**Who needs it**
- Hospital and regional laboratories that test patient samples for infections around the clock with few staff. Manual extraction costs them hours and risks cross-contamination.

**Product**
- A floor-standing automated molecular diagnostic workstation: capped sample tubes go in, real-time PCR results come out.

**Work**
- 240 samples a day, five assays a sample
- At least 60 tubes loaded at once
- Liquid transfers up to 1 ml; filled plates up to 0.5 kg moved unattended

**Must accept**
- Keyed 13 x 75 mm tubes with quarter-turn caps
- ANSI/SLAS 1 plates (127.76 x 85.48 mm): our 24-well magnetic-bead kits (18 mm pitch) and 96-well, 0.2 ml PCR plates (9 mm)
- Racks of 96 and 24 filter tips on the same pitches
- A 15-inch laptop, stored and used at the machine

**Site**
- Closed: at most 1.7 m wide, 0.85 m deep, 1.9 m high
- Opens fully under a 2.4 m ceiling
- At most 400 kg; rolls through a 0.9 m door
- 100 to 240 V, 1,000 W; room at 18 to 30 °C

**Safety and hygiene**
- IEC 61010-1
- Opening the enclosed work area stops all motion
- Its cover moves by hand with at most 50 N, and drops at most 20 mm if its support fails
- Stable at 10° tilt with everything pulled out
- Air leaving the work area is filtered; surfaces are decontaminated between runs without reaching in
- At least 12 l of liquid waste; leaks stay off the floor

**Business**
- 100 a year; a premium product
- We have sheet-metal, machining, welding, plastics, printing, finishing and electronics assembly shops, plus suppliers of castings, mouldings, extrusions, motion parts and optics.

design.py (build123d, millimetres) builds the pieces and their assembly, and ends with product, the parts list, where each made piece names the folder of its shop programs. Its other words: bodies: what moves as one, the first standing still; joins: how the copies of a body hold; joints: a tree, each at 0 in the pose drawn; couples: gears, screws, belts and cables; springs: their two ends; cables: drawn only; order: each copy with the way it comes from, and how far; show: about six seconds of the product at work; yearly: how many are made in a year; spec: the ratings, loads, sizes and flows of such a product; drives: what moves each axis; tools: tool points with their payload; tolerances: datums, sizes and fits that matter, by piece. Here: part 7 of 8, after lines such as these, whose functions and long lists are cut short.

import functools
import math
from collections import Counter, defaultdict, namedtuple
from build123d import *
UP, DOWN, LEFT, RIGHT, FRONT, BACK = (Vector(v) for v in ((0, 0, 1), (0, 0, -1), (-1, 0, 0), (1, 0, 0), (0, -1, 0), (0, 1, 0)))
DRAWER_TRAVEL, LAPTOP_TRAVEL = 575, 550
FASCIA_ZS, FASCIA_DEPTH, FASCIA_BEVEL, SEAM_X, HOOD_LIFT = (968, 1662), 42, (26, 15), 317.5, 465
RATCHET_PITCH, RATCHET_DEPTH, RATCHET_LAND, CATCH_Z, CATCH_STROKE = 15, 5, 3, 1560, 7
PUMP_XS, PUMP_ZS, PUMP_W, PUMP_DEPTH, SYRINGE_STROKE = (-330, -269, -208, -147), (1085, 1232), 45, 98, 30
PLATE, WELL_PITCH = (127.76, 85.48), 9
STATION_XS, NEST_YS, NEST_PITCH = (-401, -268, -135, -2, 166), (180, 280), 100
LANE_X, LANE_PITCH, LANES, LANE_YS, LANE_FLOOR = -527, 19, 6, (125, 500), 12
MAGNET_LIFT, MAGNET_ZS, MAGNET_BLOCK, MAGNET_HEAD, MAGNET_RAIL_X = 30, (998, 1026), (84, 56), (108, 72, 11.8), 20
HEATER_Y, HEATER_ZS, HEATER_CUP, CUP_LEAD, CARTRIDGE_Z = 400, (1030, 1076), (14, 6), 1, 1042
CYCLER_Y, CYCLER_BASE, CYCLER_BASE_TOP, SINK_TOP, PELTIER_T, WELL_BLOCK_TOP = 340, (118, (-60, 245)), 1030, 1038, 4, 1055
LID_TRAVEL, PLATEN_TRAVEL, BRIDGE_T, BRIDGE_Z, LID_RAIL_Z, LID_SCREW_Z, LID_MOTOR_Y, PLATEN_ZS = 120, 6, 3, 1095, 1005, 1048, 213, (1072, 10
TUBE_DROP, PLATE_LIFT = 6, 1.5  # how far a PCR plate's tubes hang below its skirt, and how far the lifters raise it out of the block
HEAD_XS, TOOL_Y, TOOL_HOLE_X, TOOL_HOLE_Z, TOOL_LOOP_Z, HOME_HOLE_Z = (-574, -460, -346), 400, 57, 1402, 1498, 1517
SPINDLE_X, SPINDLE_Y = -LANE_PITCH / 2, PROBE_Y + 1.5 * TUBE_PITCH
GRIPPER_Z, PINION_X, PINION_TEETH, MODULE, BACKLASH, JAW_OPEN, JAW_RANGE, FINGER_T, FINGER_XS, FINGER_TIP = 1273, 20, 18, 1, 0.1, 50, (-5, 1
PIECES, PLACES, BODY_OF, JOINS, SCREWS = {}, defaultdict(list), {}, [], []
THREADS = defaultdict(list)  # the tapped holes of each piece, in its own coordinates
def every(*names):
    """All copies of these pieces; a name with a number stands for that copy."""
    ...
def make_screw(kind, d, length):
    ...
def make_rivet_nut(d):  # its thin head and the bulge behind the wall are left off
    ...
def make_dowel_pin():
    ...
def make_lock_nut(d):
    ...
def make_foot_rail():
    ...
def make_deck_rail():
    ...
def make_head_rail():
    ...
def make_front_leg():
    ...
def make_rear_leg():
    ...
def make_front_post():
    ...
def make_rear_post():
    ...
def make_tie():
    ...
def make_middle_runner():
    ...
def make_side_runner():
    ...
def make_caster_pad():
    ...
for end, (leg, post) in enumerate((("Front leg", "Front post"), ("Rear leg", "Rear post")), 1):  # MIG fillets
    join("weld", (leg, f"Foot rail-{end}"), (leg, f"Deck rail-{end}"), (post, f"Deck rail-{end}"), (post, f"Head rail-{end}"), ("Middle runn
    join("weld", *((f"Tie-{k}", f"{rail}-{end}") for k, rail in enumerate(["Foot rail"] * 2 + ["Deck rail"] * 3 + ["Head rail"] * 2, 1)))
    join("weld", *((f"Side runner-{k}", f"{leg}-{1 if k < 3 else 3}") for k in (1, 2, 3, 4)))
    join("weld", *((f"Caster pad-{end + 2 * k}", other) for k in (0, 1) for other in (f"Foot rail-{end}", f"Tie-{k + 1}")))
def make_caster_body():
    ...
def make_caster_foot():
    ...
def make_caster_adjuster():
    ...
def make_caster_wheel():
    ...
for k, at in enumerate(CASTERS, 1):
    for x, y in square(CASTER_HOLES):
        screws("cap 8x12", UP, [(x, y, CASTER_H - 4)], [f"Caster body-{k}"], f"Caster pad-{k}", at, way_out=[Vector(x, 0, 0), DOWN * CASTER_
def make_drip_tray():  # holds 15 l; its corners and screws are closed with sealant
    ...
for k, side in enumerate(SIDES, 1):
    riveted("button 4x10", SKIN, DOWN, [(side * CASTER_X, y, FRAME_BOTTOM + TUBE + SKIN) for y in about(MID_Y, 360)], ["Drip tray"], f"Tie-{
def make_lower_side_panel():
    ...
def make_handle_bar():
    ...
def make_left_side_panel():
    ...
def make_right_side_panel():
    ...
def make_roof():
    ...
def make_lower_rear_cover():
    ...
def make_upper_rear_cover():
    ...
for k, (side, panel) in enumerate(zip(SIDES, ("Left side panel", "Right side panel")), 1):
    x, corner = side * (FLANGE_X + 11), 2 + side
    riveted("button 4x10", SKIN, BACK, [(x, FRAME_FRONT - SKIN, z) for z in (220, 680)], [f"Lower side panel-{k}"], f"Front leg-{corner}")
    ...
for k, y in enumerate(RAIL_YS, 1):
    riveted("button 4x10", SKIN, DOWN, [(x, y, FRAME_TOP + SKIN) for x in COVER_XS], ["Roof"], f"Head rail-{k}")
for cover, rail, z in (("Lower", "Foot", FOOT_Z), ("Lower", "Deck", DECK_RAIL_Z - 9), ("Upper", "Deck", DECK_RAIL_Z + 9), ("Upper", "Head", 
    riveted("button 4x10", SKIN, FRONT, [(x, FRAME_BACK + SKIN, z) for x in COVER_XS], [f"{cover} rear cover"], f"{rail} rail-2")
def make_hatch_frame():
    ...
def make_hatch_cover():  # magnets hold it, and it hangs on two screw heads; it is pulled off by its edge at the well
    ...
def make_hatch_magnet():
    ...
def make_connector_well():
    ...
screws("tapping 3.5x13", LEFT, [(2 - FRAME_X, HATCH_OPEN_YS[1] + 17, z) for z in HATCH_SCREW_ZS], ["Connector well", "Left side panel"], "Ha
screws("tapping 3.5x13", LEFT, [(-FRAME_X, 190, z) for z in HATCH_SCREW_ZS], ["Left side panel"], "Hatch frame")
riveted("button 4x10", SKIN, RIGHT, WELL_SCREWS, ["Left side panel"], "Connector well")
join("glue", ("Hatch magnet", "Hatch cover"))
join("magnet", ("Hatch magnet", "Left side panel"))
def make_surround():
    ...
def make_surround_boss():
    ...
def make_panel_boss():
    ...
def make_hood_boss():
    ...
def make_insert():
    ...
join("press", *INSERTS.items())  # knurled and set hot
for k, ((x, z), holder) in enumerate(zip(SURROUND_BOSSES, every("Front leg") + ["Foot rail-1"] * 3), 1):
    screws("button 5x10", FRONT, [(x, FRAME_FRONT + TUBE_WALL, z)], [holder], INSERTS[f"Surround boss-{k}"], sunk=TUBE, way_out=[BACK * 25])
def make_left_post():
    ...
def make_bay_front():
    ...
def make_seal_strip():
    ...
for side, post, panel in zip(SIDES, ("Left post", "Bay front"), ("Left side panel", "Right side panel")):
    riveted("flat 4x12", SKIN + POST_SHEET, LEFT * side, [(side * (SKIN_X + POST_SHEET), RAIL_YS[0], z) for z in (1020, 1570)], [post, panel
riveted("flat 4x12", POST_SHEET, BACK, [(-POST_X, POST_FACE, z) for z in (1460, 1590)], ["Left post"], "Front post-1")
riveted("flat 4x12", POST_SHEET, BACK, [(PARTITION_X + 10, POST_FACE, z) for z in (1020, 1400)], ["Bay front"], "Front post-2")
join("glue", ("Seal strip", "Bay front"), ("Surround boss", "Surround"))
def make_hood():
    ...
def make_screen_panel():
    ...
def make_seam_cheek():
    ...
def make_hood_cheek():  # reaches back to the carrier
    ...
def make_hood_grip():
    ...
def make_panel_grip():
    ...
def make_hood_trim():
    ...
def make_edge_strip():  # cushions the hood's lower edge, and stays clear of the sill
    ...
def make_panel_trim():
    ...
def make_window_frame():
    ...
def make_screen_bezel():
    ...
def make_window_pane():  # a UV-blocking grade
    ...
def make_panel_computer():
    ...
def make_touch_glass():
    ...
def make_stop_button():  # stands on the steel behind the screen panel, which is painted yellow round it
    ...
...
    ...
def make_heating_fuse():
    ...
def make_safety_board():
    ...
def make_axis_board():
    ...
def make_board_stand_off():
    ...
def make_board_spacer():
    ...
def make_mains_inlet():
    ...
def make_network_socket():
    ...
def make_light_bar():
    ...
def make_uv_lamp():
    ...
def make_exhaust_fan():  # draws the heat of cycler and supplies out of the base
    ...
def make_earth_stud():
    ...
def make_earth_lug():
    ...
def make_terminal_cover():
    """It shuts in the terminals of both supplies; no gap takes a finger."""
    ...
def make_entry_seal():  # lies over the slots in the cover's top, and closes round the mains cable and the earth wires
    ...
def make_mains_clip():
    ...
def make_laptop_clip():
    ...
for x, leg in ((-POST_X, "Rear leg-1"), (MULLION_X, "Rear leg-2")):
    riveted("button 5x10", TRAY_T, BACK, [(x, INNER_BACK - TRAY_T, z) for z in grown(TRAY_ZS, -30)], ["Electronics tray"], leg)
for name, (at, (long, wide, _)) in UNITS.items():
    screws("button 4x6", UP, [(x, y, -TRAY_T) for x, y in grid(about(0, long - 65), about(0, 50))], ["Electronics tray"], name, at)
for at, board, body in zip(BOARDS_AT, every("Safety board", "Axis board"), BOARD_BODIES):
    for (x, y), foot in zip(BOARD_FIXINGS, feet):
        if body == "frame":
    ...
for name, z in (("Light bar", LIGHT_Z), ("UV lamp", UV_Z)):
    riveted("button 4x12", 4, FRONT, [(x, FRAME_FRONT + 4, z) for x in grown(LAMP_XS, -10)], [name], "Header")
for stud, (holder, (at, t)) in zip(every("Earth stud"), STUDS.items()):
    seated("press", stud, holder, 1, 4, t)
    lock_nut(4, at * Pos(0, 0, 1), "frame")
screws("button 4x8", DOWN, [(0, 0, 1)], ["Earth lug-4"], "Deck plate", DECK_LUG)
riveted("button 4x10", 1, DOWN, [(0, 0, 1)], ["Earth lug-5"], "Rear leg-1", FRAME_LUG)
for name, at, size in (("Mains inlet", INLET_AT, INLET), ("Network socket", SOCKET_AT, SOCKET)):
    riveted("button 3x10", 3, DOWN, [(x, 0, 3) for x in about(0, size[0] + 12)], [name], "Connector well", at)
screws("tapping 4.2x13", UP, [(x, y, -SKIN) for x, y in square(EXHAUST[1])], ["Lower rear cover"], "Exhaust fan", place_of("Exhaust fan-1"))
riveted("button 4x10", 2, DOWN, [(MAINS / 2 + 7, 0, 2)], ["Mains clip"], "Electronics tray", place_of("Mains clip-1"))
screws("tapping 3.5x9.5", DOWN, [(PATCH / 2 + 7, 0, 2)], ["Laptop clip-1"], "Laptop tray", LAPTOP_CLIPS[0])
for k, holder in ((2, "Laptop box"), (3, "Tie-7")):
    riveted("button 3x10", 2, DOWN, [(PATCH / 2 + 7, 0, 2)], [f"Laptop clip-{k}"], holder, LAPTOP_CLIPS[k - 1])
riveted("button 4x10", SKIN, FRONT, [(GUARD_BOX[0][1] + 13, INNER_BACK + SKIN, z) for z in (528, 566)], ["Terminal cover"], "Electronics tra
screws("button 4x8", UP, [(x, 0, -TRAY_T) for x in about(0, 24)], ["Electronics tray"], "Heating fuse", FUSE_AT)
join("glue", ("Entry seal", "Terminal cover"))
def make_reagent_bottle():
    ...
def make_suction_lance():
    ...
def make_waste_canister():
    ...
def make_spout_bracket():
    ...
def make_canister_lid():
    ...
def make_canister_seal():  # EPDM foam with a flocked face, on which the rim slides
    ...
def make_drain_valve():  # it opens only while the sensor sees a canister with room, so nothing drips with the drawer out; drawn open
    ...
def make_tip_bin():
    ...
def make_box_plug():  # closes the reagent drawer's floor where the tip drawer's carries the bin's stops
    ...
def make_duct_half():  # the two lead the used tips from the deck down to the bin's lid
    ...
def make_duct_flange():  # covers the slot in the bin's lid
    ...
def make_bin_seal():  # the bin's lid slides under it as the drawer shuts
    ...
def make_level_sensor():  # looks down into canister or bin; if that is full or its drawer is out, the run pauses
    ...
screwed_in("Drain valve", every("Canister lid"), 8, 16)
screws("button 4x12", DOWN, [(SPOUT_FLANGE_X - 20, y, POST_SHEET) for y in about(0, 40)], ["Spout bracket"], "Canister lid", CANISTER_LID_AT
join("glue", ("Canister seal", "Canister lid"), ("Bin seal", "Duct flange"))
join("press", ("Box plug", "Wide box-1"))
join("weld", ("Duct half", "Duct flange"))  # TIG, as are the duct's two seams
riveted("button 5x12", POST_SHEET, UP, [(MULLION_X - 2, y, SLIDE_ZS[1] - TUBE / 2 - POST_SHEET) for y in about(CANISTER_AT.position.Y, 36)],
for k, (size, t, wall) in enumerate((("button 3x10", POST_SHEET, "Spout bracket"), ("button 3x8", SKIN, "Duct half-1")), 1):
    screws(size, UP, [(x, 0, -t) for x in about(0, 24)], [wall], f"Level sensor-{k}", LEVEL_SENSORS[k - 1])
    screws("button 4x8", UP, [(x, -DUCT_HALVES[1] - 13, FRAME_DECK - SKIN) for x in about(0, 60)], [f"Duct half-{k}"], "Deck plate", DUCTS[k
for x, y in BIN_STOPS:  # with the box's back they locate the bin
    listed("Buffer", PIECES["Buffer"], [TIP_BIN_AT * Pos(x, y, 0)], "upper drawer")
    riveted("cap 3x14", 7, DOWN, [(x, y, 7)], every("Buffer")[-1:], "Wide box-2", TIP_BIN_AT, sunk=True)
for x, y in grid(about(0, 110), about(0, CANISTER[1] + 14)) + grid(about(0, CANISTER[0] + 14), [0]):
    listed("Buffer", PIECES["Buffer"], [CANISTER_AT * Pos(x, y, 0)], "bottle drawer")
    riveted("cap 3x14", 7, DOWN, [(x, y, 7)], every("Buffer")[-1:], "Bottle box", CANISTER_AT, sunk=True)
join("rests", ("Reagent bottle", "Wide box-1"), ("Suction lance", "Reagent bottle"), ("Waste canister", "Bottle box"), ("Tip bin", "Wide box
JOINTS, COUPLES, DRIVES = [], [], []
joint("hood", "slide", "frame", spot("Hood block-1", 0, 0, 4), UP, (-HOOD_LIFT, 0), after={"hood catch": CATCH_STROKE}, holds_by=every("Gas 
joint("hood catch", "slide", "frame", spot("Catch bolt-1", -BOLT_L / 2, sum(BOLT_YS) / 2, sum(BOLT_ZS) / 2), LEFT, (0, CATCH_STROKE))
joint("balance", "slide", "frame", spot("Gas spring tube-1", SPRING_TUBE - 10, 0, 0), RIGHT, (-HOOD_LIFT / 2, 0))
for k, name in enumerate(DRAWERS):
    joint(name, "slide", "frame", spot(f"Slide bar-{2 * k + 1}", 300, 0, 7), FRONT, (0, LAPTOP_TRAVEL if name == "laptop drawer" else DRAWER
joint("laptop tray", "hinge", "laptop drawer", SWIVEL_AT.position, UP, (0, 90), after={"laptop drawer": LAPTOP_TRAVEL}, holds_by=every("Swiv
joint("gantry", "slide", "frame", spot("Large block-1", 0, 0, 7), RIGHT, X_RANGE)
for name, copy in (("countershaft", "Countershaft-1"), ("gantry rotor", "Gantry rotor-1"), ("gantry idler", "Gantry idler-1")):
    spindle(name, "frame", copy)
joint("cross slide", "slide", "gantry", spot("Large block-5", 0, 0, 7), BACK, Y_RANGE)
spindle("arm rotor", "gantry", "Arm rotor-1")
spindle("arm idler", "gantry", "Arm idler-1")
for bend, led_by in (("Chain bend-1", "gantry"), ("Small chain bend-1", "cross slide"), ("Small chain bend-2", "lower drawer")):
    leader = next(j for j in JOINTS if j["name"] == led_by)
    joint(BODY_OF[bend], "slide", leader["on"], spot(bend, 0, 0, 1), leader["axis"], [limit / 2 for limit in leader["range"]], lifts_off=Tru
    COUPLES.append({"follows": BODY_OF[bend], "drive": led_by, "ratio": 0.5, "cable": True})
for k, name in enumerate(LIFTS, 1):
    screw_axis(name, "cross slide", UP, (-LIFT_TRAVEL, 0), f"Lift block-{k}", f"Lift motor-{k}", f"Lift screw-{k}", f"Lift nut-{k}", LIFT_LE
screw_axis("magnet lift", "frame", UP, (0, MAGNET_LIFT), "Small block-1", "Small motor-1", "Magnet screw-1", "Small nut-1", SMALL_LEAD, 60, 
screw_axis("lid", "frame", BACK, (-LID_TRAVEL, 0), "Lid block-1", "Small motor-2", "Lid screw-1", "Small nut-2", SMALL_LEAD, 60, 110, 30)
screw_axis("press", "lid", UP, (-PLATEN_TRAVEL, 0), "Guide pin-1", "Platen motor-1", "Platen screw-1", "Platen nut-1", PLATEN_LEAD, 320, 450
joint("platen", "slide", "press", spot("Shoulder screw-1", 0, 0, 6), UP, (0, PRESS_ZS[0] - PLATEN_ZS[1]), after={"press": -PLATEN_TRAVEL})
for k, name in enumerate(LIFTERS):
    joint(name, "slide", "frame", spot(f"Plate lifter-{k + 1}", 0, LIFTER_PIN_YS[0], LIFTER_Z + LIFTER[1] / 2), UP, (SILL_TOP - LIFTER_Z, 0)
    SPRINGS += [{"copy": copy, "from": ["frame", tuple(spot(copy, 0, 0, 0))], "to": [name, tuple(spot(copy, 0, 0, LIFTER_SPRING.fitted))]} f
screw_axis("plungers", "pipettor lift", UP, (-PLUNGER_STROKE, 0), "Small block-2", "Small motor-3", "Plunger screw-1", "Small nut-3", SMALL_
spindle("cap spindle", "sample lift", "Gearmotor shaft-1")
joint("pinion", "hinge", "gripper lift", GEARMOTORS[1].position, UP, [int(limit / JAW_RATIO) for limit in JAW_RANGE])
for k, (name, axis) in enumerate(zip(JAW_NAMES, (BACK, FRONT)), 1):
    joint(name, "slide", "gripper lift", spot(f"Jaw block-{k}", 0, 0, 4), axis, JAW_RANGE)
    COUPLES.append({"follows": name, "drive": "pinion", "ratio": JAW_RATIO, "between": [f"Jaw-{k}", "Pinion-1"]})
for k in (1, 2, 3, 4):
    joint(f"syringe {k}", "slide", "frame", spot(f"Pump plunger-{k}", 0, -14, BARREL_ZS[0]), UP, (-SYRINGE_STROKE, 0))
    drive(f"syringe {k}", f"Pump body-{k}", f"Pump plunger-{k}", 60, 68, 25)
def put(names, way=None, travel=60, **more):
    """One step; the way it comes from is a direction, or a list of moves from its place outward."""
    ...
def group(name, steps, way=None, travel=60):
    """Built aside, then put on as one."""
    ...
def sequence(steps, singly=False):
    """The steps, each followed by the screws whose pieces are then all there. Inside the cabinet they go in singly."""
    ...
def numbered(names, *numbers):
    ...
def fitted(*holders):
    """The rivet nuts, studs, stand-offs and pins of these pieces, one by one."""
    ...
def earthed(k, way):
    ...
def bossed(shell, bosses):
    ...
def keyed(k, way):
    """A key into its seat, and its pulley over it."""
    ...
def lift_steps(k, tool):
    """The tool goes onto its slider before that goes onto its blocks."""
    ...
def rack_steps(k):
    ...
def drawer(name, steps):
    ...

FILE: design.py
FRAME_STEPS = [put("Caster pad"), put("Foot rail", UP), put(numbered("Tie", 1, 2), UP), put("Front leg, Rear leg", UP), put("Middle runner", RIGHT),
               put(numbered("Side runner", 1, 2), LEFT, 100), put(numbered("Side runner", 3, 4), RIGHT, 100), put("Deck rail", UP), put(numbered("Tie", 3, 4, 5), UP),
               put("Front post, Rear post", UP), put("Head rail", UP), put(numbered("Tie", 6, 7), UP)]
SAMPLE_STEPS = [put("Sample body"), put("Gearmotor-1, Gearmotor shaft-1", UP), put("Home sensor-6", DOWN, 20),
                group("cap key unit", [put("Cap key"), put("Key pin", BACK, 20)], DOWN, 70),
                group("probe", [put("Probe sleeve"), put("Tip cone", DOWN, 20), put("Probe tube", UP, 40), put("Probe collar", UP, 100)], DOWN, 100), put("Probe fitting", UP, 20), put("Probe sensor", FRONT)]
PIPETTOR_STEPS = [put("Spine"), put("Plunger rail, Small block-2", FRONT), put("Small motor-3, Plunger screw", UP, 80),
                  group("plunger set", [put("Yoke"), put("Small nut-3", UP, 20), put("Plunger bar", DOWN, 20), put("Plunger", DOWN, 20)], DOWN, 150),
                  group("nozzle set", [put("Nozzle bar"), put("Nozzle", UP, 20), put("Plunger seal", UP, 20), put("Seal plate", UP, 20)], DOWN, 30)]
GRIPPER_STEPS = [put("Gripper base"), *fitted("Gripper base"), put("Gripper back", UP), put("Gearmotor-2, Gearmotor shaft-2", UP), put("Gripper brake", UP, 30), put("Pinion", DOWN, 30),
                 put("Jaw rail, Jaw block", DOWN, 30), put("Jaw", DOWN, 30),
                 group("front finger unit", [put("Front finger"), put("Finger pad-1", BACK, 10)], FRONT), group("rear finger unit", [put("Rear finger"), put("Finger pad-2", FRONT, 10)], BACK),
                 put("Gripper cover", FRONT, 100), put("Cover bracket", UP, 30)]
HEAD_STEPS = [put("Head plate"), *fitted("Head plate"), put("Arm chain end", FRONT), *lift_steps(1, group("sample head", SAMPLE_STEPS, FRONT, 100)), put("Lift guard", [UP * 20, FRONT * 130]),
              *lift_steps(2, group("pipettor", PIPETTOR_STEPS, FRONT, 100)), put("Stem cover", FRONT), *lift_steps(3, group("gripper", GRIPPER_STEPS, FRONT, 100)),
              put("Board spacer", BACK, 20), put(numbered("Axis board", 3, 4), BACK, 20)]
ARM_STEPS = [put("Arm"), *fitted("Arm"), put("Carriage", BACK), put("Gantry clamp", RIGHT), put("Chain end", FRONT), put("Arm motor plate", RIGHT),
             put("Arm rail, Large block-5, Large block-6", DOWN), put(numbered("Buffer", 3, 4), DOWN), put("Home sensor-5, Lock nut M6-2", LEFT, 20), put("Arm idler, Arm idler hub", RIGHT),
             group("saddle unit", [put("Saddle"), *fitted("Saddle"), put("Arm clamp", RIGHT)], DOWN), group("heads", HEAD_STEPS, [BACK * 8, DOWN * 400]),
             group("shelf", [put("Chain shelf"), put("Small chain run-1", UP)], FRONT, 580), put("Small chain bend-1", UP, 120)]
GANTRY_STEPS = [put("Beam"), *fitted("Beam"), put(f"Gantry rail, {numbered('Large block', 1, 2, 3, 4)}", FRONT), put(numbered("Buffer", 1, 2), FRONT), put("Home sensor-4", FRONT),
                group("arm unit", ARM_STEPS, FRONT, 100), group("arm drive", [put("Arm motor, Arm rotor"), *keyed(4, LEFT)], [RIGHT * 35, UP * 120]),
                put("Arm belt", in_place="threaded"), put("Clamp plate-2", [UP * 3, FRONT * 120, RIGHT * 60])]
CYCLER_STEPS = [put("Cycler base"), group("sink", [put("Heat sink"), put("Thermistor probe-2", BACK, 30)], UP, 200), put("Peltier element", UP),
                group("block", [put("Well block"), put("Fibre comb", UP, 20), put("Thermistor probe-1", FRONT, 40), put("Block cutout-1", LEFT, 10), put("Block cutout-2", RIGHT, 10)], UP),
                put("Washer stack, Buffer-9", UP, 20), put("Lid rail-1, Lid block-1", LEFT), put("Lid rail-2, Lid block-2", RIGHT),
                put("Cycler sill-1", LEFT), put("Cycler sill-2", RIGHT), put("Cycler wall, Lifter spring", UP), put("Plate lifter", UP), put(numbered("Shoulder screw", 3, 4, 5, 6), UP, 20),
                put("Sill felt-1", LEFT, 10), put("Sill felt-2", RIGHT, 10),
                group("door", [put("Cycler door"), put("Door gasket", BACK, 10)], FRONT),
                group("lid unit", [put("Lid bridge"), put("Platen motor, Platen screw", UP), put("Small nut-2", BACK, 20), put("Lid grommet", UP, 10), put("Guide bush, Guide pin, Lid front", UP), put("Lid gasket", [FRONT * 8, DOWN * 120]),
                                   group("press unit", [put("Press plate"), put("Platen nut", UP, 20), put(numbered("Shoulder screw", 1, 2), UP, 20)], DOWN, 110),
                                   group("platen unit", [put("Platen"), put("Platen heater", UP, 10), put("Platen spring", UP, 20)], DOWN, 100)], UP, 120),
                put(numbered("Lid washer", 1, 2, 3, 4), LEFT, 10), put(numbered("Lid washer", 5, 6, 7, 8), RIGHT, 10),
                group("lid drive", [put("Lid motor plate"), put("Small motor-2, Lid screw", BACK, 200)], BACK, 200)]
DECK_STEPS = [put("Deck plate"), *fitted("Deck plate"), put("Lane plate, Lane stop, Cap park, Deck knob, Heater post, Deck grommet, Wide deck grommet, Mains gland, Earth lug-4", UP),
              group("filler", [put("Filler arm"), put("Hose fitting", UP, 20)], UP), group("waste", [put("Waste trough"), put("Drain fitting-1", DOWN, 25)], UP),
              group("reader", [put("Reader stand"), put("Barcode reader", UP)], UP),
              group("heater", [put("Heater block"), put("Heater cartridge", BACK, 80)], UP), put("Small motor-1, Magnet screw", DOWN, 90), put("Motor collar", UP),
              group("magnet unit", [put("Magnet column"), put("Magnet rail, Small block-1", FRONT),
                                    group("magnets", [put("Magnet block"), put("Magnet rod", UP, 20), put("Small nut-1", DOWN, 20)], FRONT)], UP, 80),
              put("Short post, Tall post", UP), put("Long carrier, Short carrier", UP), put("Rack guide, Tray guide", UP), group("cycler", CYCLER_STEPS, UP, 260), put("Sink fan", DOWN, 110),
              put("Housing side", UP, 220), group("optics", [put("Housing top"), put("Optics unit", BACK, 200)], UP, 220),
              group("chute", [put("Chute hood"), put("Chute side-1", LEFT), put("Chute side-2", RIGHT), put("Chute back", BACK)], UP, 220)]
HOOD_STEPS = [*bossed("Hood", "Hood boss"), put("Hood cheek, Window pane, Side baffle", BACK), put("Side pile strip-1", BACK, 20), put("Hood grip", BACK), put("Hood trim, Window frame", FRONT), put("Edge strip", DOWN, 20)]
PANEL_STEPS = [*bossed("Screen panel", "Panel boss"), put("Seam cheek", BACK), put("Panel grip", BACK), put("Panel trim, Screen bezel", FRONT)]
FRAME = group("welded frame", FRAME_STEPS)
ORDER = sequence([
    FRAME, *fitted(*FRAME.copies), put("Caster body, Caster foot, Caster adjuster, Caster wheel", DOWN),
    group("drip tray unit", [put("Drip tray"), *fitted("Drip tray"), put("Small chain run-2", UP)], [UP * 8, LEFT * 1450]), put("Small chain bend-2", [UP * 25, LEFT * 120]),
    group("spout", [put("Spout bracket"), put("Level sensor-1", RIGHT, 30), put("Canister lid", DOWN, 20), put("Canister seal", DOWN, 10), put("Drain valve", UP, 25)], [DOWN * 10, RIGHT * 45, FRONT * 400]),
    group("electrics", [put("Electronics tray"), *fitted("Electronics tray"), put("Motion supply, Heating supply, Thermal controller, Heating fuse, Mains clip", BACK), *earthed(1, BACK),
                        put("Safety board, Axis board-1, Axis board-2", BACK, 20), group("terminal guard", [put("Terminal cover"), put("Entry seal", UP, 10)], BACK)], [FRONT * 50, LEFT * 1100]), put("Earth lug-5", RIGHT, 20),
    group("gantry unit", GANTRY_STEPS, [DOWN * 42, RIGHT * 1500]), put("Laptop clip-3", [DOWN * 5, RIGHT * 100]),
    put("Bearing outer ring-1, Bearing inner ring-1", FRONT, 30), put("Bearing outer ring-2, Bearing inner ring-2", BACK), put("Countershaft", BACK, 90),
    put("Lock nut M6-1", BACK, 20), put("Gantry idler, Gantry idler hub", FRONT, 30), *keyed(1, FRONT), put("Lock nut M5", BACK), put("Gantry motor, Gantry rotor", FRONT, 60), *keyed(2, BACK), *keyed(3, BACK),
    put("Reduction belt, Gantry belt", in_place="threaded"), put("Clamp plate-1", [UP * 3, RIGHT * 150, FRONT * 720]),
    put("Right liner", FRONT, 720), *fitted("Right liner"), group("liner head unit", [put("Liner head"), put("Middle grommet-2", RIGHT, 20)], [RIGHT * 5, UP * 80]), put("Roof tape", UP, 20),
    put("Filter fan", RIGHT, 500), group("deck", DECK_STEPS, [LEFT * 3, UP * 120, FRONT * 720]),
    group("tip duct", [put("Duct flange"), put("Duct half-1", UP), put("Duct half-2", UP, 200), put("Level sensor-2", FRONT, 40), put("Bin seal", DOWN, 10)], [DOWN * 45, FRONT * 620]),
    group("pump unit", [put("Pump wall"), *fitted("Pump wall"), put("Pump frame", LEFT, 560), put("Blank plate, Pump plate", FRONT), put(numbered("Small grommet", 1, 2, 3, 4), FRONT, 20),
                        put("Middle grommet-1, Large grommet-2, Large grommet-3", BACK, 20), put("Large grommet-1", DOWN, 20), put("Pump body, Pump valve, Pump plunger", BACK, 140), put("Chain run", UP)], [UP * 6, BACK * 200]),
    put("Chain bend", [UP * 3, RIGHT * 20, FRONT * 720]), put("Rear liner", BACK), put("Left liner", FRONT, 720),
    put(numbered("Slide channel, Slide bar", *range(1, 9)), FRONT, 650), put("Lower side panel-1", LEFT), put("Lower side panel-2", RIGHT),
    group("left side", [put("Left side panel"), put("Hatch frame", LEFT),
                        group("well", [put("Connector well"), *fitted("Connector well"), put("Mains inlet, Network socket", LEFT), *earthed(2, RIGHT)], RIGHT)], LEFT, 120),
    group("hatch", [put("Hatch cover"), put("Hatch magnet", RIGHT, 10)], LEFT),
    put("Right side panel", RIGHT, 80), put("Handle bar-1", LEFT), put("Handle bar-2", RIGHT),
    put("Left post", FRONT), group("bay unit", [put("Bay front"), *fitted("Bay front"), put("Panel computer, Touch glass, Hood lock, Stop button", FRONT)], FRONT), put("Seal strip", FRONT),
    group("header unit", [put("Header"), *fitted("Header"), put("Light bar, UV lamp", BACK), put("Sheave-3, Gas spring tube, Gas spring rod", FRONT), put("Catch body, Catch bolt", FRONT)], FRONT), put(numbered("Sheave", 1, 2), FRONT),
    put("Hood rail, Hood block", FRONT), put(numbered("Buffer", 5, 6, 7, 8), FRONT),
    group("left carrier unit", [put("Left carrier"), put("Rope anchor-1", BACK)], FRONT),
    group("right carrier unit", [put("Right carrier"), put("Rope anchor-2", BACK), put("Lock tab", BACK), put("Lock pin", DOWN, 20), put("Side pile strip-2", BACK, 20)], FRONT),
    put("Top baffle", UP, 20), put("Baffle tape, Top pile strip", UP, 20),
    group("surround unit", bossed("Surround", "Surround boss"), FRONT, 120), group("hood unit", HOOD_STEPS, FRONT, 80), group("panel unit", PANEL_STEPS, FRONT, 80),
    drawer("lower", [put("Wide box-1"), *fitted("Wide box-1"), put("Box plug", UP, 20), put("Lower front", FRONT), put("Drawer chain end", LEFT), put("Large grommet-4", [RIGHT * 10, UP * 250]), put("Reagent bottle", UP, 250), put("Suction lance", UP, 250)]),
    drawer("upper", [put("Wide box-2"), *fitted("Wide box-2"), put("Upper front", FRONT), put(numbered("Buffer", 10, 11, 12, 13), UP, 250), put("Tip bin", UP, 250)]),
    drawer("bottle", [put("Bottle box"), *fitted("Bottle box"), put("Bottle front", FRONT), put(numbered("Buffer", *range(14, 20)), UP, 250), put("Waste canister", UP, 250)]),
    drawer("laptop", [put("Laptop box"), *fitted("Laptop box"), put("Laptop front", FRONT), put("Small grommet-5", BACK, 20), put("Laptop clip-2", UP), put("Swivel foot, Swivel plate", UP),
                      put("Laptop tray", UP), put("Laptop clip-1", UP), put("Laptop", UP)]),
    put("Roof", UP), put("Upper rear cover", BACK),
    group("rear cover unit", [put("Lower rear cover"), *fitted("Lower rear cover"), *earthed(3, FRONT), put("Exhaust fan", FRONT)], BACK),
    group("trough", [put("Trough tray"), put("Tray handle", FRONT)], [UP * 11, FRONT * 330]),
    *(group(f"rack {k}", rack_steps(k), FRONT, 520) for k in range(1, LANES + 1)), put("Reservoir", [UP * 7, LEFT * 3, BACK * 70, UP * 140, FRONT * 620]),
    *(put(labware, [UP * 82, FRONT * 500]) for labware in ("Deep-well plate-3", "Deep-well plate-2", "Deep-well plate-1", "PCR plate")),
    *(put(labware, [UP * 110, FRONT * 400]) for labware in ("Large tip rack, Large tips", "Small tip rack, Small tips", "Cap tray", "Plate tray", *every("Sealing lid"))),
], singly=True).entries

SYRINGES = [f"syringe {k}" for k in (1, 2, 3, 4)]


def gripper_over(x, y):
    return {"gantry": x - HEAD_XS[2] - sum(FINGER_XS) / 2, "cross slide": y - TOOL_Y}


SHOW = [{"move": move, "seconds": seconds} for seconds, move in (
    (0.5, {"gantry": LANE_XS[0] - HEAD_XS[0] - SPINDLE_X, "cross slide": LANE_YS[0] + TUBE_YS[-1] - TOOL_Y - SPINDLE_Y, "sample lift": -110}),  # take hold of a cap
    (0.3, {"sample lift": -148, **dict.fromkeys(SYRINGES, -SYRINGE_STROKE)}),
    (0.2, {"cap spindle": -90}),
    (0.2, {"cap spindle": 0}),
    (0.4, {"sample lift": 0, **dict.fromkeys(SYRINGES, 0)}),
    (0.6, {"gantry": STATION_XS[0] - HEAD_XS[1], "cross slide": NEST_YS[0] + WELL_PITCH - TOOL_Y, "plungers": -36}),  # draw reagent
    (0.4, {"pipettor lift": -55, "magnet lift": MAGNET_LIFT}),
    (0.4, {"plungers": 0, "pipettor lift": 0}),
    (0.5, gripper_over(STATION_XS[1], NEST_YS[1])),  # the extraction plate, from the magnets to the heater
    (0.3, {"gripper lift": -122, "magnet lift": 0}),
    (0.2, {"pinion": 39}),
    (0.3, {"gripper lift": -70}),
    (0.3, gripper_over(STATION_XS[1], HEATER_Y)),
    (0.3, {"gripper lift": -120}),
    (0.4, {"pinion": 0, "gripper lift": -70}),
    (0.3, gripper_over(STATION_XS[1], NEST_YS[0])),  # the PCR plate, from its nest to the cycler
    (0.3, {"gripper lift": -132}),
    (0.2, {"pinion": 39}),
    (0.3, {"gripper lift": 0}),
    (0.8, gripper_over(STATION_XS[4], CYCLER_Y)),
    (0.4, {"gripper lift": PLATE_LIFT - 148}),
    (0.4, {"pinion": 0, "gripper lift": 0}),
    (0.5, {"lid": -LID_TRAVEL, "hood catch": CATCH_STROKE}),
    (1.2, {"press": -PLATEN_TRAVEL, **dict.fromkeys(LIFTERS, -PLATE_LIFT), "hood": -HOOD_LIFT, "laptop drawer": LAPTOP_TRAVEL}),
    (0.5, {"laptop tray": 90, "hood catch": 0}))]


def pieces_with_threads():
    """The list of pieces, with the tapped holes of those that screws go into."""
    for name in {s.into.rpartition("-")[0] for s in SCREWS}:
        if "grams" in PIECES[name] and "threads" not in PIECES[name]:
            globals()["make_" + name.lower().replace(" ", "_")]()
            PIECES[name]["threads"] = THREADS[name]
    return PIECES


if __name__ == "__main__":
    assembly = Compound(children=[
        *[at * make_foot_rail() for at in PLACES["Foot rail"]],  # Foot rail
        *[at * make_deck_rail() for at in PLACES["Deck rail"]],  # Deck rail
        *[at * make_head_rail() for at in PLACES["Head rail"]],  # Head rail
        *[at * make_front_leg() for at in PLACES["Front leg"]],  # Front leg
        *[at * make_rear_leg() for at in PLACES["Rear leg"]],  # Rear leg
        *[at * make_front_post() for at in PLACES["Front post"]],  # Front post
        *[at * make_rear_post() for at in PLACES["Rear post"]],  # Rear post
        *[at * make_tie() for at in PLACES["Tie"]],  # Tie
        *[at * make_middle_runner() for at in PLACES["Middle runner"]],  # Middle runner
        *[at * make_side_runner() for at in PLACES["Side runner"]],  # Side runner
        *[at * make_caster_pad() for at in PLACES["Caster pad"]],  # Caster pad
        *[at * make_caster_body() for at in PLACES["Caster body"]],  # Caster body
        *[at * make_caster_foot() for at in PLACES["Caster foot"]],  # Caster foot
        *[at * make_caster_adjuster() for at in PLACES["Caster adjuster"]],  # Caster adjuster
        *[at * make_caster_wheel() for at in PLACES["Caster wheel"]],  # Caster wheel
        PLACES["Drip tray"][0] * make_drip_tray(),  # Drip tray-1
        *[at * make_lower_side_panel() for at in PLACES["Lower side panel"]],  # Lower side panel
        *[at * make_handle_bar() for at in PLACES["Handle bar"]],  # Handle bar
        PLACES["Left side panel"][0] * make_left_side_panel(),  # Left side panel-1
        PLACES["Right side panel"][0] * make_right_side_panel(),  # Right side panel-1
        PLACES["Roof"][0] * make_roof(),  # Roof-1
        PLACES["Lower rear cover"][0] * make_lower_rear_cover(),  # Lower rear cover-1
        PLACES["Upper rear cover"][0] * make_upper_rear_cover(),  # Upper rear cover-1
        PLACES["Hatch frame"][0] * make_hatch_frame(),  # Hatch frame-1
        PLACES["Hatch cover"][0] * make_hatch_cover(),  # Hatch cover-1
        *[at * make_hatch_magnet() for at in PLACES["Hatch magnet"]],  # Hatch magnet
        PLACES["Connector well"][0] * make_connector_well(),  # Connector well-1
        PLACES["Surround"][0] * make_surround(),  # Surround-1
        *[at * make_surround_boss() for at in PLACES["Surround boss"]],  # Surround boss
        *[at * make_panel_boss() for at in PLACES["Panel boss"]],  # Panel boss
        *[at * make_hood_boss() for at in PLACES["Hood boss"]],  # Hood boss
        *[at * make_insert() for at in PLACES["Insert"]],  # Insert
        PLACES["Left post"][0] * make_left_post(),  # Left post-1
        PLACES["Bay front"][0] * make_bay_front(),  # Bay front-1
        PLACES["Seal strip"][0] * make_seal_strip(),  # Seal strip-1
        PLACES["Hood"][0] * make_hood(),  # Hood-1
        PLACES["Screen panel"][0] * make_screen_panel(),  # Screen panel-1
        PLACES["Seam cheek"][0] * make_seam_cheek(),  # Seam cheek-1
        PLACES["Hood cheek"][0] * make_hood_cheek(),  # Hood cheek-1
        PLACES["Hood grip"][0] * make_hood_grip(),  # Hood grip-1
        PLACES["Panel grip"][0] * make_panel_grip(),  # Panel grip-1
        PLACES["Hood trim"][0] * make_hood_trim(),  # Hood trim-1
        PLACES["Edge strip"][0] * make_edge_strip(),  # Edge strip-1
        PLACES["Panel trim"][0] * make_panel_trim(),  # Panel trim-1
        PLACES["Window frame"][0] * make_window_frame(),  # Window frame-1
        PLACES["Screen bezel"][0] * make_screen_bezel(),  # Screen bezel-1
        PLACES["Window pane"][0] * make_window_pane(),  # Window pane-1
        PLACES["Panel computer"][0] * make_panel_computer(),  # Panel computer-1
        PLACES["Touch glass"][0] * make_touch_glass(),  # Touch glass-1
        *[at * make_hood_rail() for at in PLACES["Hood rail"]],  # Hood rail
        *[at * make_hood_block() for at in PLACES["Hood block"]],  # Hood block
        PLACES["Left carrier"][0] * make_left_carrier(),  # Left carrier-1
        PLACES["Right carrier"][0] * make_right_carrier(),  # Right carrier-1
        PLACES["Top baffle"][0] * make_top_baffle(),  # Top baffle-1
        PLACES["Side baffle"][0] * make_side_baffle(),  # Side baffle-1
        PLACES["Baffle tape"][0] * make_baffle_tape(),  # Baffle tape-1
        PLACES["Top pile strip"][0] * make_top_pile_strip(),  # Top pile strip-1
        *[at * make_side_pile_strip() for at in PLACES["Side pile strip"]],  # Side pile strip
        PLACES["Lock tab"][0] * make_lock_tab(),  # Lock tab-1
        PLACES["Lock pin"][0] * make_lock_pin(),  # Lock pin-1
        PLACES["Hood lock"][0] * make_hood_lock(),  # Hood lock-1
        PLACES["Stop button"][0] * make_stop_button(),  # Stop button-1
        PLACES["Catch body"][0] * make_catch_body(),  # Catch body-1
        PLACES["Catch bolt"][0] * make_catch_bolt(),  # Catch bolt-1
        *[at * make_rope_anchor() for at in PLACES["Rope anchor"]],  # Rope anchor
        PLACES["Header"][0] * make_header(),  # Header-1
        *[at * make_sheave() for at in PLACES["Sheave"]],  # Sheave
        *[at * make_rope_keeper() for at in PLACES["Rope keeper"]],  # Rope keeper
        PLACES["Gas spring tube"][0] * make_gas_spring_tube(),  # Gas spring tube-1
        PLACES["Gas spring rod"][0] * make_gas_spring_rod(),  # Gas spring rod-1
        *[at * make_slide_channel() for at in PLACES["Slide channel"]],  # Slide channel
        *[at * make_slide_bar() for at in PLACES["Slide bar"]],  # Slide bar
        *[at * make_wide_box() for at in PLACES["Wide box"]],  # Wide box
        PLACES["Bottle box"][0] * make_bottle_box(),  # Bottle box-1
        PLACES["Laptop box"][0] * make_laptop_box(),  # Laptop box-1
        PLACES["Lower front"][0] * make_lower_front(),  # Lower front-1
        PLACES["Upper front"][0] * make_upper_front(),  # Upper front-1
        PLACES["Bottle front"][0] * make_bottle_front(),  # Bottle front-1
        PLACES["Laptop front"][0] * make_laptop_front(),  # Laptop front-1
        PLACES["Swivel foot"][0] * make_swivel_foot(),  # Swivel foot-1
        PLACES["Swivel plate"][0] * make_swivel_plate(),  # Swivel plate-1
        PLACES["Laptop tray"][0] * make_laptop_tray(),  # Laptop tray-1
        PLACES["Laptop"][0] * make_laptop(),  # Laptop-1
        PLACES["Deck plate"][0] * make_deck_plate(),  # Deck plate-1
        PLACES["Left liner"][0] * make_left_liner(),  # Left liner-1
        PLACES["Right liner"][0] * make_right_liner(),  # Right liner-1
        PLACES["Liner head"][0] * make_liner_head(),  # Liner head-1
        PLACES["Roof tape"][0] * make_roof_tape(),  # Roof tape-1
        PLACES["Rear liner"][0] * make_rear_liner(),  # Rear liner-1
        PLACES["Filter fan"][0] * make_filter_fan(),  # Filter fan-1
        PLACES["Pump wall"][0] * make_pump_wall(),  # Pump wall-1
        PLACES["Pump frame"][0] * make_pump_frame(),  # Pump frame-1
        *[at * make_blank_plate() for at in PLACES["Blank plate"]],  # Blank plate
        *[at * make_pump_plate() for at in PLACES["Pump plate"]],  # Pump plate
        *[at * make_small_grommet() for at in PLACES["Small grommet"]],  # Small grommet
        *[at * make_middle_grommet() for at in PLACES["Middle grommet"]],  # Middle grommet
        *[at * make_large_grommet() for at in PLACES["Large grommet"]],  # Large grommet
        *[at * make_deck_grommet() for at in PLACES["Deck grommet"]],  # Deck grommet
        *[at * make_wide_deck_grommet() for at in PLACES["Wide deck grommet"]],  # Wide deck grommet
        PLACES["Mains gland"][0] * make_mains_gland(),  # Mains gland-1
        *[at * make_pump_body() for at in PLACES["Pump body"]],  # Pump body
        *[at * make_pump_valve() for at in PLACES["Pump valve"]],  # Pump valve
        *[at * make_pump_plunger() for at in PLACES["Pump plunger"]],  # Pump plunger
        *[at * make_long_carrier() for at in PLACES["Long carrier"]],  # Long carrier
        *[at * make_short_carrier() for at in PLACES["Short carrier"]],  # Short carrier
        *[at * make_short_post() for at in PLACES["Short post"]],  # Short post
        *[at * make_tall_post() for at in PLACES["Tall post"]],  # Tall post

        *[at * make_deep_well_plate() for at in PLACES["Deep-well plate"]],  # Deep-well plate
        PLACES["PCR plate"][0] * make_pcr_plate(),  # PCR plate-1
        PLACES["Small tip rack"][0] * make_small_tip_rack(),  # Small tip rack-1
        PLACES["Small tips"][0] * make_small_tips(),  # Small tips-1
        PLACES["Large tip rack"][0] * make_large_tip_rack(),  # Large tip rack-1
        PLACES["Large tips"][0] * make_large_tips(),  # Large tips-1
        PLACES["Cap tray"][0] * make_cap_tray(),  # Cap tray-1
        *[at * make_sealing_lid() for at in PLACES["Sealing lid"]],  # Sealing lid
        PLACES["Plate tray"][0] * make_plate_tray(),  # Plate tray-1
        PLACES["Rack guide"][0] * make_rack_guide(),  # Rack guide-1
        PLACES["Tray guide"][0] * make_tray_guide(),  # Tray guide-1
        PLACES["Lane plate"][0] * make_lane_plate(),  # Lane plate-1
        PLACES["Lane stop"][0] * make_lane_stop(),  # Lane stop-1
        *[at * make_sample_rack() for at in PLACES["Sample rack"]],  # Sample rack
        *[at * make_rack_magnet() for at in PLACES["Rack magnet"]],  # Rack magnet
        *[at * make_rack_knob() for at in PLACES["Rack knob"]],  # Rack knob
        *[at * make_sample_tube() for at in PLACES["Sample tube"]],  # Sample tube
        *[at * make_sample_cap() for at in PLACES["Sample cap"]],  # Sample cap
        PLACES["Cap park"][0] * make_cap_park(),  # Cap park-1
        PLACES["Reader stand"][0] * make_reader_stand(),  # Reader stand-1
        PLACES["Barcode reader"][0] * make_barcode_reader(),  # Barcode reader-1
        *[at * make_deck_knob() for at in PLACES["Deck knob"]],  # Deck knob
        PLACES["Chute hood"][0] * make_chute_hood(),  # Chute hood-1
        PLACES["Chute back"][0] * make_chute_back(),  # Chute back-1
        *[at * make_chute_side() for at in PLACES["Chute side"]],  # Chute side
        PLACES["Trough tray"][0] * make_trough_tray(),  # Trough tray-1
        PLACES["Tray handle"][0] * make_tray_handle(),  # Tray handle-1
        PLACES["Reservoir"][0] * make_reservoir(),  # Reservoir-1
        PLACES["Filler arm"][0] * make_filler_arm(),  # Filler arm-1
        PLACES["Waste trough"][0] * make_waste_trough(),  # Waste trough-1
        *[at * make_hose_fitting() for at in PLACES["Hose fitting"]],  # Hose fitting
        PLACES["Drain fitting"][0] * make_drain_fitting(),  # Drain fitting-1
        *[at * make_dowel_pin() for at in PLACES["Dowel pin"]],  # Dowel pin
        PLACES["Heater block"][0] * make_heater_block(),  # Heater block-1
        *[at * make_heater_post() for at in PLACES["Heater post"]],  # Heater post
        PLACES["Heater cartridge"][0] * make_heater_cartridge(),  # Heater cartridge-1
        PLACES["Magnet block"][0] * make_magnet_block(),  # Magnet block-1
        *[at * make_magnet_rod() for at in PLACES["Magnet rod"]],  # Magnet rod
        PLACES["Motor collar"][0] * make_motor_collar(),  # Motor collar-1
        PLACES["Magnet column"][0] * make_magnet_column(),  # Magnet column-1
        PLACES["Magnet rail"][0] * make_magnet_rail(),  # Magnet rail-1
        *[at * make_small_block() for at in PLACES["Small block"]],  # Small block
        *[at * make_small_motor() for at in PLACES["Small motor"]],  # Small motor
        *[at * make_small_nut() for at in PLACES["Small nut"]],  # Small nut
        PLACES["Magnet screw"][0] * make_magnet_screw(),  # Magnet screw-1
        PLACES["Cycler base"][0] * make_cycler_base(),  # Cycler base-1
        PLACES["Heat sink"][0] * make_heat_sink(),  # Heat sink-1
        PLACES["Sink fan"][0] * make_sink_fan(),  # Sink fan-1
        *[at * make_peltier_element() for at in PLACES["Peltier element"]],  # Peltier element
        PLACES["Well block"][0] * make_well_block(),  # Well block-1
        *[at * make_washer_stack() for at in PLACES["Washer stack"]],  # Washer stack
        *[at * make_thermistor_probe() for at in PLACES["Thermistor probe"]],  # Thermistor probe
        *[at * make_block_cutout() for at in PLACES["Block cutout"]],  # Block cutout
        PLACES["Fibre comb"][0] * make_fibre_comb(),  # Fibre comb-1
        *[at * make_cycler_sill() for at in PLACES["Cycler sill"]],  # Cycler sill
        *[at * make_plate_lifter() for at in PLACES["Plate lifter"]],  # Plate lifter
        *[at * make_lifter_spring() for at in PLACES["Lifter spring"]],  # Lifter spring
        PLACES["Cycler wall"][0] * make_cycler_wall(),  # Cycler wall-1
        *[at * make_sill_felt() for at in PLACES["Sill felt"]],  # Sill felt
        PLACES["Lid gasket"][0] * make_lid_gasket(),  # Lid gasket-1
        *[at * make_lid_rail() for at in PLACES["Lid rail"]],  # Lid rail
        *[at * make_lid_block() for at in PLACES["Lid block"]],  # Lid block
        *[at * make_lid_washer() for at in PLACES["Lid washer"]],  # Lid washer
        PLACES["Lid bridge"][0] * make_lid_bridge(),  # Lid bridge-1
        PLACES["Lid grommet"][0] * make_lid_grommet(),  # Lid grommet-1
        PLACES["Cycler door"][0] * make_cycler_door(),  # Cycler door-1
        PLACES["Door gasket"][0] * make_door_gasket(),  # Door gasket-1
        PLACES["Lid motor plate"][0] * make_lid_motor_plate(),  # Lid motor plate-1
        PLACES["Platen"][0] * make_platen(),  # Platen-1
        *[at * make_platen_spring() for at in PLACES["Platen spring"]],  # Platen spring
        PLACES["Press plate"][0] * make_press_plate(),  # Press plate-1
        *[at * make_shoulder_screw() for at in PLACES["Shoulder screw"]],  # Shoulder screw
        PLACES["Platen heater"][0] * make_platen_heater(),  # Platen heater-1
        *[at * make_guide_bush() for at in PLACES["Guide bush"]],  # Guide bush
        *[at * make_guide_pin() for at in PLACES["Guide pin"]],  # Guide pin
        PLACES["Lid screw"][0] * make_lid_screw(),  # Lid screw-1
        PLACES["Platen motor"][0] * make_platen_motor(),  # Platen motor-1
        PLACES["Platen screw"][0] * make_platen_screw(),  # Platen screw-1
        PLACES["Platen nut"][0] * make_platen_nut(),  # Platen nut-1
        *[at * make_housing_side() for at in PLACES["Housing side"]],  # Housing side
        PLACES["Housing top"][0] * make_housing_top(),  # Housing top-1
        PLACES["Lid front"][0] * make_lid_front(),  # Lid front-1
        PLACES["Optics unit"][0] * make_optics_unit(),  # Optics unit-1
        PLACES["Beam"][0] * make_beam(),  # Beam-1
        *[at * make_gantry_rail() for at in PLACES["Gantry rail"]],  # Gantry rail
        *[at * make_large_block() for at in PLACES["Large block"]],  # Large block
        *[at * make_buffer() for at in PLACES["Buffer"]],  # Buffer
        PLACES["Gantry motor"][0] * make_gantry_motor(),  # Gantry motor-1
        PLACES["Gantry rotor"][0] * make_gantry_rotor(),  # Gantry rotor-1
        PLACES["Countershaft"][0] * make_countershaft(),  # Countershaft-1
        *[at * make_bearing_outer_ring() for at in PLACES["Bearing outer ring"]],  # Bearing outer ring
        *[at * make_bearing_inner_ring() for at in PLACES["Bearing inner ring"]],  # Bearing inner ring
        PLACES["Gantry pulley"][0] * make_gantry_pulley(),  # Gantry pulley-1
        PLACES["Large pulley"][0] * make_large_pulley(),  # Large pulley-1
        PLACES["Motor pulley"][0] * make_motor_pulley(),  # Motor pulley-1
        PLACES["Reduction belt"][0] * make_reduction_belt(),  # Reduction belt-1
        PLACES["Gantry idler"][0] * make_gantry_idler(),  # Gantry idler-1
        PLACES["Gantry idler hub"][0] * make_gantry_idler_hub(),  # Gantry idler hub-1
        PLACES["Gantry belt"][0] * make_gantry_belt(),  # Gantry belt-1
        PLACES["Carriage"][0] * make_carriage(),  # Carriage-1
        PLACES["Arm"][0] * make_arm(),  # Arm-1
        PLACES["Arm rail"][0] * make_arm_rail(),  # Arm rail-1
        PLACES["Arm motor plate"][0] * make_arm_motor_plate(),  # Arm motor plate-1
        PLACES["Arm motor"][0] * make_arm_motor(),  # Arm motor-1
        PLACES["Arm rotor"][0] * make_arm_rotor(),  # Arm rotor-1
        PLACES["Arm pulley"][0] * make_arm_pulley(),  # Arm pulley-1
        *[at * make_shaft_key() for at in PLACES["Shaft key"]],  # Shaft key
        PLACES["Arm idler"][0] * make_arm_idler(),  # Arm idler-1
        PLACES["Arm idler hub"][0] * make_arm_idler_hub(),  # Arm idler hub-1
        PLACES["Arm belt"][0] * make_arm_belt(),  # Arm belt-1
        PLACES["Gantry clamp"][0] * make_gantry_clamp(),  # Gantry clamp-1
        PLACES["Arm clamp"][0] * make_arm_clamp(),  # Arm clamp-1
        *[at * make_clamp_plate() for at in PLACES["Clamp plate"]],  # Clamp plate
        PLACES["Saddle"][0] * make_saddle(),  # Saddle-1
        PLACES["Head plate"][0] * make_head_plate(),  # Head plate-1
        PLACES["Chain run"][0] * make_chain_run(),  # Chain run-1
        PLACES["Chain bend"][0] * make_chain_bend(),  # Chain bend-1
        PLACES["Chain shelf"][0] * make_chain_shelf(),  # Chain shelf-1
        *[at * make_small_chain_run() for at in PLACES["Small chain run"]],  # Small chain run
        *[at * make_small_chain_bend() for at in PLACES["Small chain bend"]],  # Small chain bend
        PLACES["Arm chain end"][0] * make_arm_chain_end(),  # Arm chain end-1
        PLACES["Drawer chain end"][0] * make_drawer_chain_end(),  # Drawer chain end-1
        PLACES["Chain end"][0] * make_chain_end(),  # Chain end-1
        *[at * make_lift_rail() for at in PLACES["Lift rail"]],  # Lift rail
        *[at * make_lift_block() for at in PLACES["Lift block"]],  # Lift block
        *[at * make_slider() for at in PLACES["Slider"]],  # Slider
        *[at * make_nut_block() for at in PLACES["Nut block"]],  # Nut block
        *[at * make_lift_motor_plate() for at in PLACES["Lift motor plate"]],  # Lift motor plate
        *[at * make_lift_foot() for at in PLACES["Lift foot"]],  # Lift foot
        PLACES["Lift guard"][0] * make_lift_guard(),  # Lift guard-1
        *[at * make_lift_motor() for at in PLACES["Lift motor"]],  # Lift motor
        *[at * make_lift_screw() for at in PLACES["Lift screw"]],  # Lift screw
        *[at * make_lift_nut() for at in PLACES["Lift nut"]],  # Lift nut
        *[at * make_home_sensor() for at in PLACES["Home sensor"]],  # Home sensor
        PLACES["Sample body"][0] * make_sample_body(),  # Sample body-1
        *[at * make_probe_sensor() for at in PLACES["Probe sensor"]],  # Probe sensor
        PLACES["Probe tube"][0] * make_probe_tube(),  # Probe tube-1
        PLACES["Probe sleeve"][0] * make_probe_sleeve(),  # Probe sleeve-1
        PLACES["Probe collar"][0] * make_probe_collar(),  # Probe collar-1
        PLACES["Tip cone"][0] * make_tip_cone(),  # Tip cone-1
        PLACES["Probe fitting"][0] * make_probe_fitting(),  # Probe fitting-1
        *[at * make_gearmotor() for at in PLACES["Gearmotor"]],  # Gearmotor
        *[at * make_gearmotor_shaft() for at in PLACES["Gearmotor shaft"]],  # Gearmotor shaft
        PLACES["Cap key"][0] * make_cap_key(),  # Cap key-1
        *[at * make_key_pin() for at in PLACES["Key pin"]],  # Key pin
        PLACES["Spine"][0] * make_spine(),  # Spine-1
        PLACES["Plunger rail"][0] * make_plunger_rail(),  # Plunger rail-1
        PLACES["Plunger screw"][0] * make_plunger_screw(),  # Plunger screw-1
        PLACES["Yoke"][0] * make_yoke(),  # Yoke-1
        PLACES["Plunger bar"][0] * make_plunger_bar(),  # Plunger bar-1
        *[at * make_plunger() for at in PLACES["Plunger"]],  # Plunger
        PLACES["Nozzle bar"][0] * make_nozzle_bar(),  # Nozzle bar-1
        *[at * make_nozzle() for at in PLACES["Nozzle"]],  # Nozzle
        PLACES["Seal plate"][0] * make_seal_plate(),  # Seal plate-1
        *[at * make_plunger_seal() for at in PLACES["Plunger seal"]],  # Plunger seal
        PLACES["Stem cover"][0] * make_stem_cover(),  # Stem cover-1
        PLACES["Gripper base"][0] * make_gripper_base(),  # Gripper base-1
        PLACES["Gripper brake"][0] * make_gripper_brake(),  # Gripper brake-1
        PLACES["Gripper back"][0] * make_gripper_back(),  # Gripper back-1
        PLACES["Gripper cover"][0] * make_gripper_cover(),  # Gripper cover-1
        PLACES["Cover bracket"][0] * make_cover_bracket(),  # Cover bracket-1
        *[at * make_jaw_rail() for at in PLACES["Jaw rail"]],  # Jaw rail
        *[at * make_jaw_block() for at in PLACES["Jaw block"]],  # Jaw block
        *[at * make_jaw() for at in PLACES["Jaw"]],  # Jaw
        PLACES["Pinion"][0] * make_pinion(),  # Pinion-1
        PLACES["Front finger"][0] * make_front_finger(),  # Front finger-1
        PLACES["Rear finger"][0] * make_rear_finger(),  # Rear finger-1
        *[at * make_finger_pad() for at in PLACES["Finger pad"]],  # Finger pad
        PLACES["Electronics tray"][0] * make_electronics_tray(),  # Electronics tray-1
        PLACES["Motion supply"][0] * make_motion_supply(),  # Motion supply-1
        PLACES["Heating supply"][0] * make_heating_supply(),  # Heating supply-1
        PLACES["Thermal controller"][0] * make_thermal_controller(),  # Thermal controller-1
        PLACES["Heating fuse"][0] * make_heating_fuse(),  # Heating fuse-1
        PLACES["Safety board"][0] * make_safety_board(),  # Safety board-1
        *[at * make_axis_board() for at in PLACES["Axis board"]],  # Axis board
        *[at * make_board_stand_off() for at in PLACES["Board stand-off"]],  # Board stand-off
        *[at * make_board_spacer() for at in PLACES["Board spacer"]],  # Board spacer
        PLACES["Mains inlet"][0] * make_mains_inlet(),  # Mains inlet-1
        PLACES["Network socket"][0] * make_network_socket(),  # Network socket-1
        PLACES["Light bar"][0] * make_light_bar(),  # Light bar-1
        PLACES["UV lamp"][0] * make_uv_lamp(),  # UV lamp-1
        PLACES["Exhaust fan"][0] * make_exhaust_fan(),  # Exhaust fan-1
        *[at * make_earth_stud() for at in PLACES["Earth stud"]],  # Earth stud
        *[at * make_earth_lug() for at in PLACES["Earth lug"]],  # Earth lug
        PLACES["Terminal cover"][0] * make_terminal_cover(),  # Terminal cover-1
        PLACES["Entry seal"][0] * make_entry_seal(),  # Entry seal-1
        PLACES["Mains clip"][0] * make_mains_clip(),  # Mains clip-1
        *[at * make_laptop_clip() for at in PLACES["Laptop clip"]],  # Laptop clip
        *[at * make_reagent_bottle() for at in PLACES["Reagent bottle"]],  # Reagent bottle
        *[at * make_suction_lance() for at in PLACES["Suction lance"]],  # Suction lance
        PLACES["Waste canister"][0] * make_waste_canister(),  # Waste canister-1
        PLACES["Spout bracket"][0] * make_spout_bracket(),  # Spout bracket-1
        PLACES["Canister lid"][0] * make_canister_lid(),  # Canister lid-1
        PLACES["Canister seal"][0] * make_canister_seal(),  # Canister seal-1
        PLACES["Drain valve"][0] * make_drain_valve(),  # Drain valve-1
        PLACES["Tip bin"][0] * make_tip_bin(),  # Tip bin-1
        *[at * make_box_plug() for at in PLACES["Box plug"]],  # Box plug
        *[at * make_duct_half() for at in PLACES["Duct half"]],  # Duct half
        PLACES["Duct flange"][0] * make_duct_flange(),  # Duct flange-1
        PLACES["Bin seal"][0] * make_bin_seal(),  # Bin seal-1
        *[at * make_level_sensor() for at in PLACES["Level sensor"]],  # Level sensor
        *[at * make_lock_nut(4) for at in PLACES["Lock nut M4"]],  # Lock nut M4
        *[at * make_lock_nut(5) for at in PLACES["Lock nut M5"]],  # Lock nut M5
        *[at * make_lock_nut(6) for at in PLACES["Lock nut M6"]],  # Lock nut M6
        *[at * make_rivet_nut(3) for at in PLACES["Rivet nut M3"]],  # Rivet nut M3
        *[at * make_rivet_nut(4) for at in PLACES["Rivet nut M4"]],  # Rivet nut M4
        *[at * make_rivet_nut(5) for at in PLACES["Rivet nut M5"]],  # Rivet nut M5
        *[at * make_rivet_nut(6) for at in PLACES["Rivet nut M6"]],  # Rivet nut M6
        *[at * make_screw("button", 3, 10) for at in PLACES["Button screw M3x10"]],  # Button screw M3x10
        *[at * make_screw("button", 3, 12) for at in PLACES["Button screw M3x12"]],  # Button screw M3x12
        *[at * make_screw("button", 3, 14) for at in PLACES["Button screw M3x14"]],  # Button screw M3x14
        *[at * make_screw("button", 3, 16) for at in PLACES["Button screw M3x16"]],  # Button screw M3x16
        *[at * make_screw("button", 3, 6) for at in PLACES["Button screw M3x6"]],  # Button screw M3x6
        *[at * make_screw("button", 3, 8) for at in PLACES["Button screw M3x8"]],  # Button screw M3x8
        *[at * make_screw("button", 4, 10) for at in PLACES["Button screw M4x10"]],  # Button screw M4x10
        *[at * make_screw("button", 4, 12) for at in PLACES["Button screw M4x12"]],  # Button screw M4x12
        *[at * make_screw("button", 4, 30) for at in PLACES["Button screw M4x30"]],  # Button screw M4x30
        *[at * make_screw("button", 4, 6) for at in PLACES["Button screw M4x6"]],  # Button screw M4x6
        *[at * make_screw("button", 4, 8) for at in PLACES["Button screw M4x8"]],  # Button screw M4x8
        *[at * make_screw("button", 5, 10) for at in PLACES["Button screw M5x10"]],  # Button screw M5x10
        *[at * make_screw("button", 5, 12) for at in PLACES["Button screw M5x12"]],  # Button screw M5x12
        *[at * make_screw("button", 5, 16) for at in PLACES["Button screw M5x16"]],  # Button screw M5x16
        PLACES["Button screw M5x20"][0] * make_screw("button", 5, 20),  # Button screw M5x20-1
        *[at * make_screw("button", 5, 25) for at in PLACES["Button screw M5x25"]],  # Button screw M5x25
        PLACES["Button screw M6x45"][0] * make_screw("button", 6, 45),  # Button screw M6x45-1
        PLACES["Button screw M6x50"][0] * make_screw("button", 6, 50),  # Button screw M6x50-1
        *[at * make_screw("cap", 2.5, 10) for at in PLACES["Cap screw M2.5x10"]],  # Cap screw M2.5x10
        *[at * make_screw("cap", 2.5, 12) for at in PLACES["Cap screw M2.5x12"]],  # Cap screw M2.5x12
        *[at * make_screw("cap", 2.5, 6) for at in PLACES["Cap screw M2.5x6"]],  # Cap screw M2.5x6
        *[at * make_screw("cap", 2, 25) for at in PLACES["Cap screw M2x25"]],  # Cap screw M2x25
        *[at * make_screw("cap", 2, 6) for at in PLACES["Cap screw M2x6"]],  # Cap screw M2x6
        *[at * make_screw("cap", 2, 8) for at in PLACES["Cap screw M2x8"]],  # Cap screw M2x8
        *[at * make_screw("cap", 3, 10) for at in PLACES["Cap screw M3x10"]],  # Cap screw M3x10
        *[at * make_screw("cap", 3, 12) for at in PLACES["Cap screw M3x12"]],  # Cap screw M3x12
        *[at * make_screw("cap", 3, 14) for at in PLACES["Cap screw M3x14"]],  # Cap screw M3x14
        *[at * make_screw("cap", 3, 16) for at in PLACES["Cap screw M3x16"]],  # Cap screw M3x16
        *[at * make_screw("cap", 3, 20) for at in PLACES["Cap screw M3x20"]],  # Cap screw M3x20
        *[at * make_screw("cap", 3, 25) for at in PLACES["Cap screw M3x25"]],  # Cap screw M3x25
        *[at * make_screw("cap", 3, 30) for at in PLACES["Cap screw M3x30"]],  # Cap screw M3x30
        *[at * make_screw("cap", 3, 40) for at in PLACES["Cap screw M3x40"]],  # Cap screw M3x40
        *[at * make_screw("cap", 3, 8) for at in PLACES["Cap screw M3x8"]],  # Cap screw M3x8
        *[at * make_screw("cap", 4, 12) for at in PLACES["Cap screw M4x12"]],  # Cap screw M4x12
        *[at * make_screw("cap", 4, 14) for at in PLACES["Cap screw M4x14"]],  # Cap screw M4x14
        *[at * make_screw("cap", 4, 16) for at in PLACES["Cap screw M4x16"]],  # Cap screw M4x16
        *[at * make_screw("cap", 4, 20) for at in PLACES["Cap screw M4x20"]],  # Cap screw M4x20
        *[at * make_screw("cap", 4, 25) for at in PLACES["Cap screw M4x25"]],  # Cap screw M4x25
        *[at * make_screw("cap", 4, 30) for at in PLACES["Cap screw M4x30"]],  # Cap screw M4x30
        *[at * make_screw("cap", 4, 35) for at in PLACES["Cap screw M4x35"]],  # Cap screw M4x35
        *[at * make_screw("cap", 4, 40) for at in PLACES["Cap screw M4x40"]],  # Cap screw M4x40
        *[at * make_screw("cap", 5, 100) for at in PLACES["Cap screw M5x100"]],  # Cap screw M5x100
        *[at * make_screw("cap", 5, 12) for at in PLACES["Cap screw M5x12"]],  # Cap screw M5x12
        *[at * make_screw("cap", 5, 20) for at in PLACES["Cap screw M5x20"]],  # Cap screw M5x20
        *[at * make_screw("cap", 5, 25) for at in PLACES["Cap screw M5x25"]],  # Cap screw M5x25
        *[at * make_screw("cap", 5, 60) for at in PLACES["Cap screw M5x60"]],  # Cap screw M5x60
        *[at * make_screw("cap", 5, 80) for at in PLACES["Cap screw M5x80"]],  # Cap screw M5x80
        *[at * make_screw("cap", 6, 16) for at in PLACES["Cap screw M6x16"]],  # Cap screw M6x16
        *[at * make_screw("cap", 6, 20) for at in PLACES["Cap screw M6x20"]],  # Cap screw M6x20
        *[at * make_screw("cap", 6, 25) for at in PLACES["Cap screw M6x25"]],  # Cap screw M6x25
        *[at * make_screw("cap", 8, 12) for at in PLACES["Cap screw M8x12"]],  # Cap screw M8x12
        *[at * make_screw("flat", 3, 10) for at in PLACES["Flat screw M3x10"]],  # Flat screw M3x10
        *[at * make_screw("flat", 3, 12) for at in PLACES["Flat screw M3x12"]],  # Flat screw M3x12
        *[at * make_screw("flat", 3, 20) for at in PLACES["Flat screw M3x20"]],  # Flat screw M3x20
        *[at * make_screw("flat", 4, 12) for at in PLACES["Flat screw M4x12"]],  # Flat screw M4x12
        *[at * make_screw("flat", 4, 16) for at in PLACES["Flat screw M4x16"]],  # Flat screw M4x16
        *[at * make_screw("flat", 6, 25) for at in PLACES["Flat screw M6x25"]],  # Flat screw M6x25
        *[at * make_screw("set", 3, 4) for at in PLACES["Set screw M3x4"]],  # Set screw M3x4
        *[at * make_screw("set", 3, 6) for at in PLACES["Set screw M3x6"]],  # Set screw M3x6
        *[at * make_screw("set", 4, 6) for at in PLACES["Set screw M4x6"]],  # Set screw M4x6
        PLACES["Set screw M4x8"][0] * make_screw("set", 4, 8),  # Set screw M4x8-1
        *[at * make_screw("tapping", 3.5, 13) for at in PLACES["Tapping screw 3.5x13"]],  # Tapping screw 3.5x13
        PLACES["Tapping screw 3.5x9.5"][0] * make_screw("tapping", 3.5, 9.5),  # Tapping screw 3.5x9.5-1
        *[at * make_screw("tapping", 4.2, 13) for at in PLACES["Tapping screw 4.2x13"]],  # Tapping screw 4.2x13
    ])

product = {
    "name": "PRIME MDx molecular diagnostic workstation",
    "yearly": 100,
    "pieces": pieces_with_threads(),
    "bodies": {body: [copy for copy, moves_with in BODY_OF.items() if moves_with == body] for body in ["frame", *(j["moves"] for j in JOINTS)]},
    "joins": JOINS,
    "joints": JOINTS,
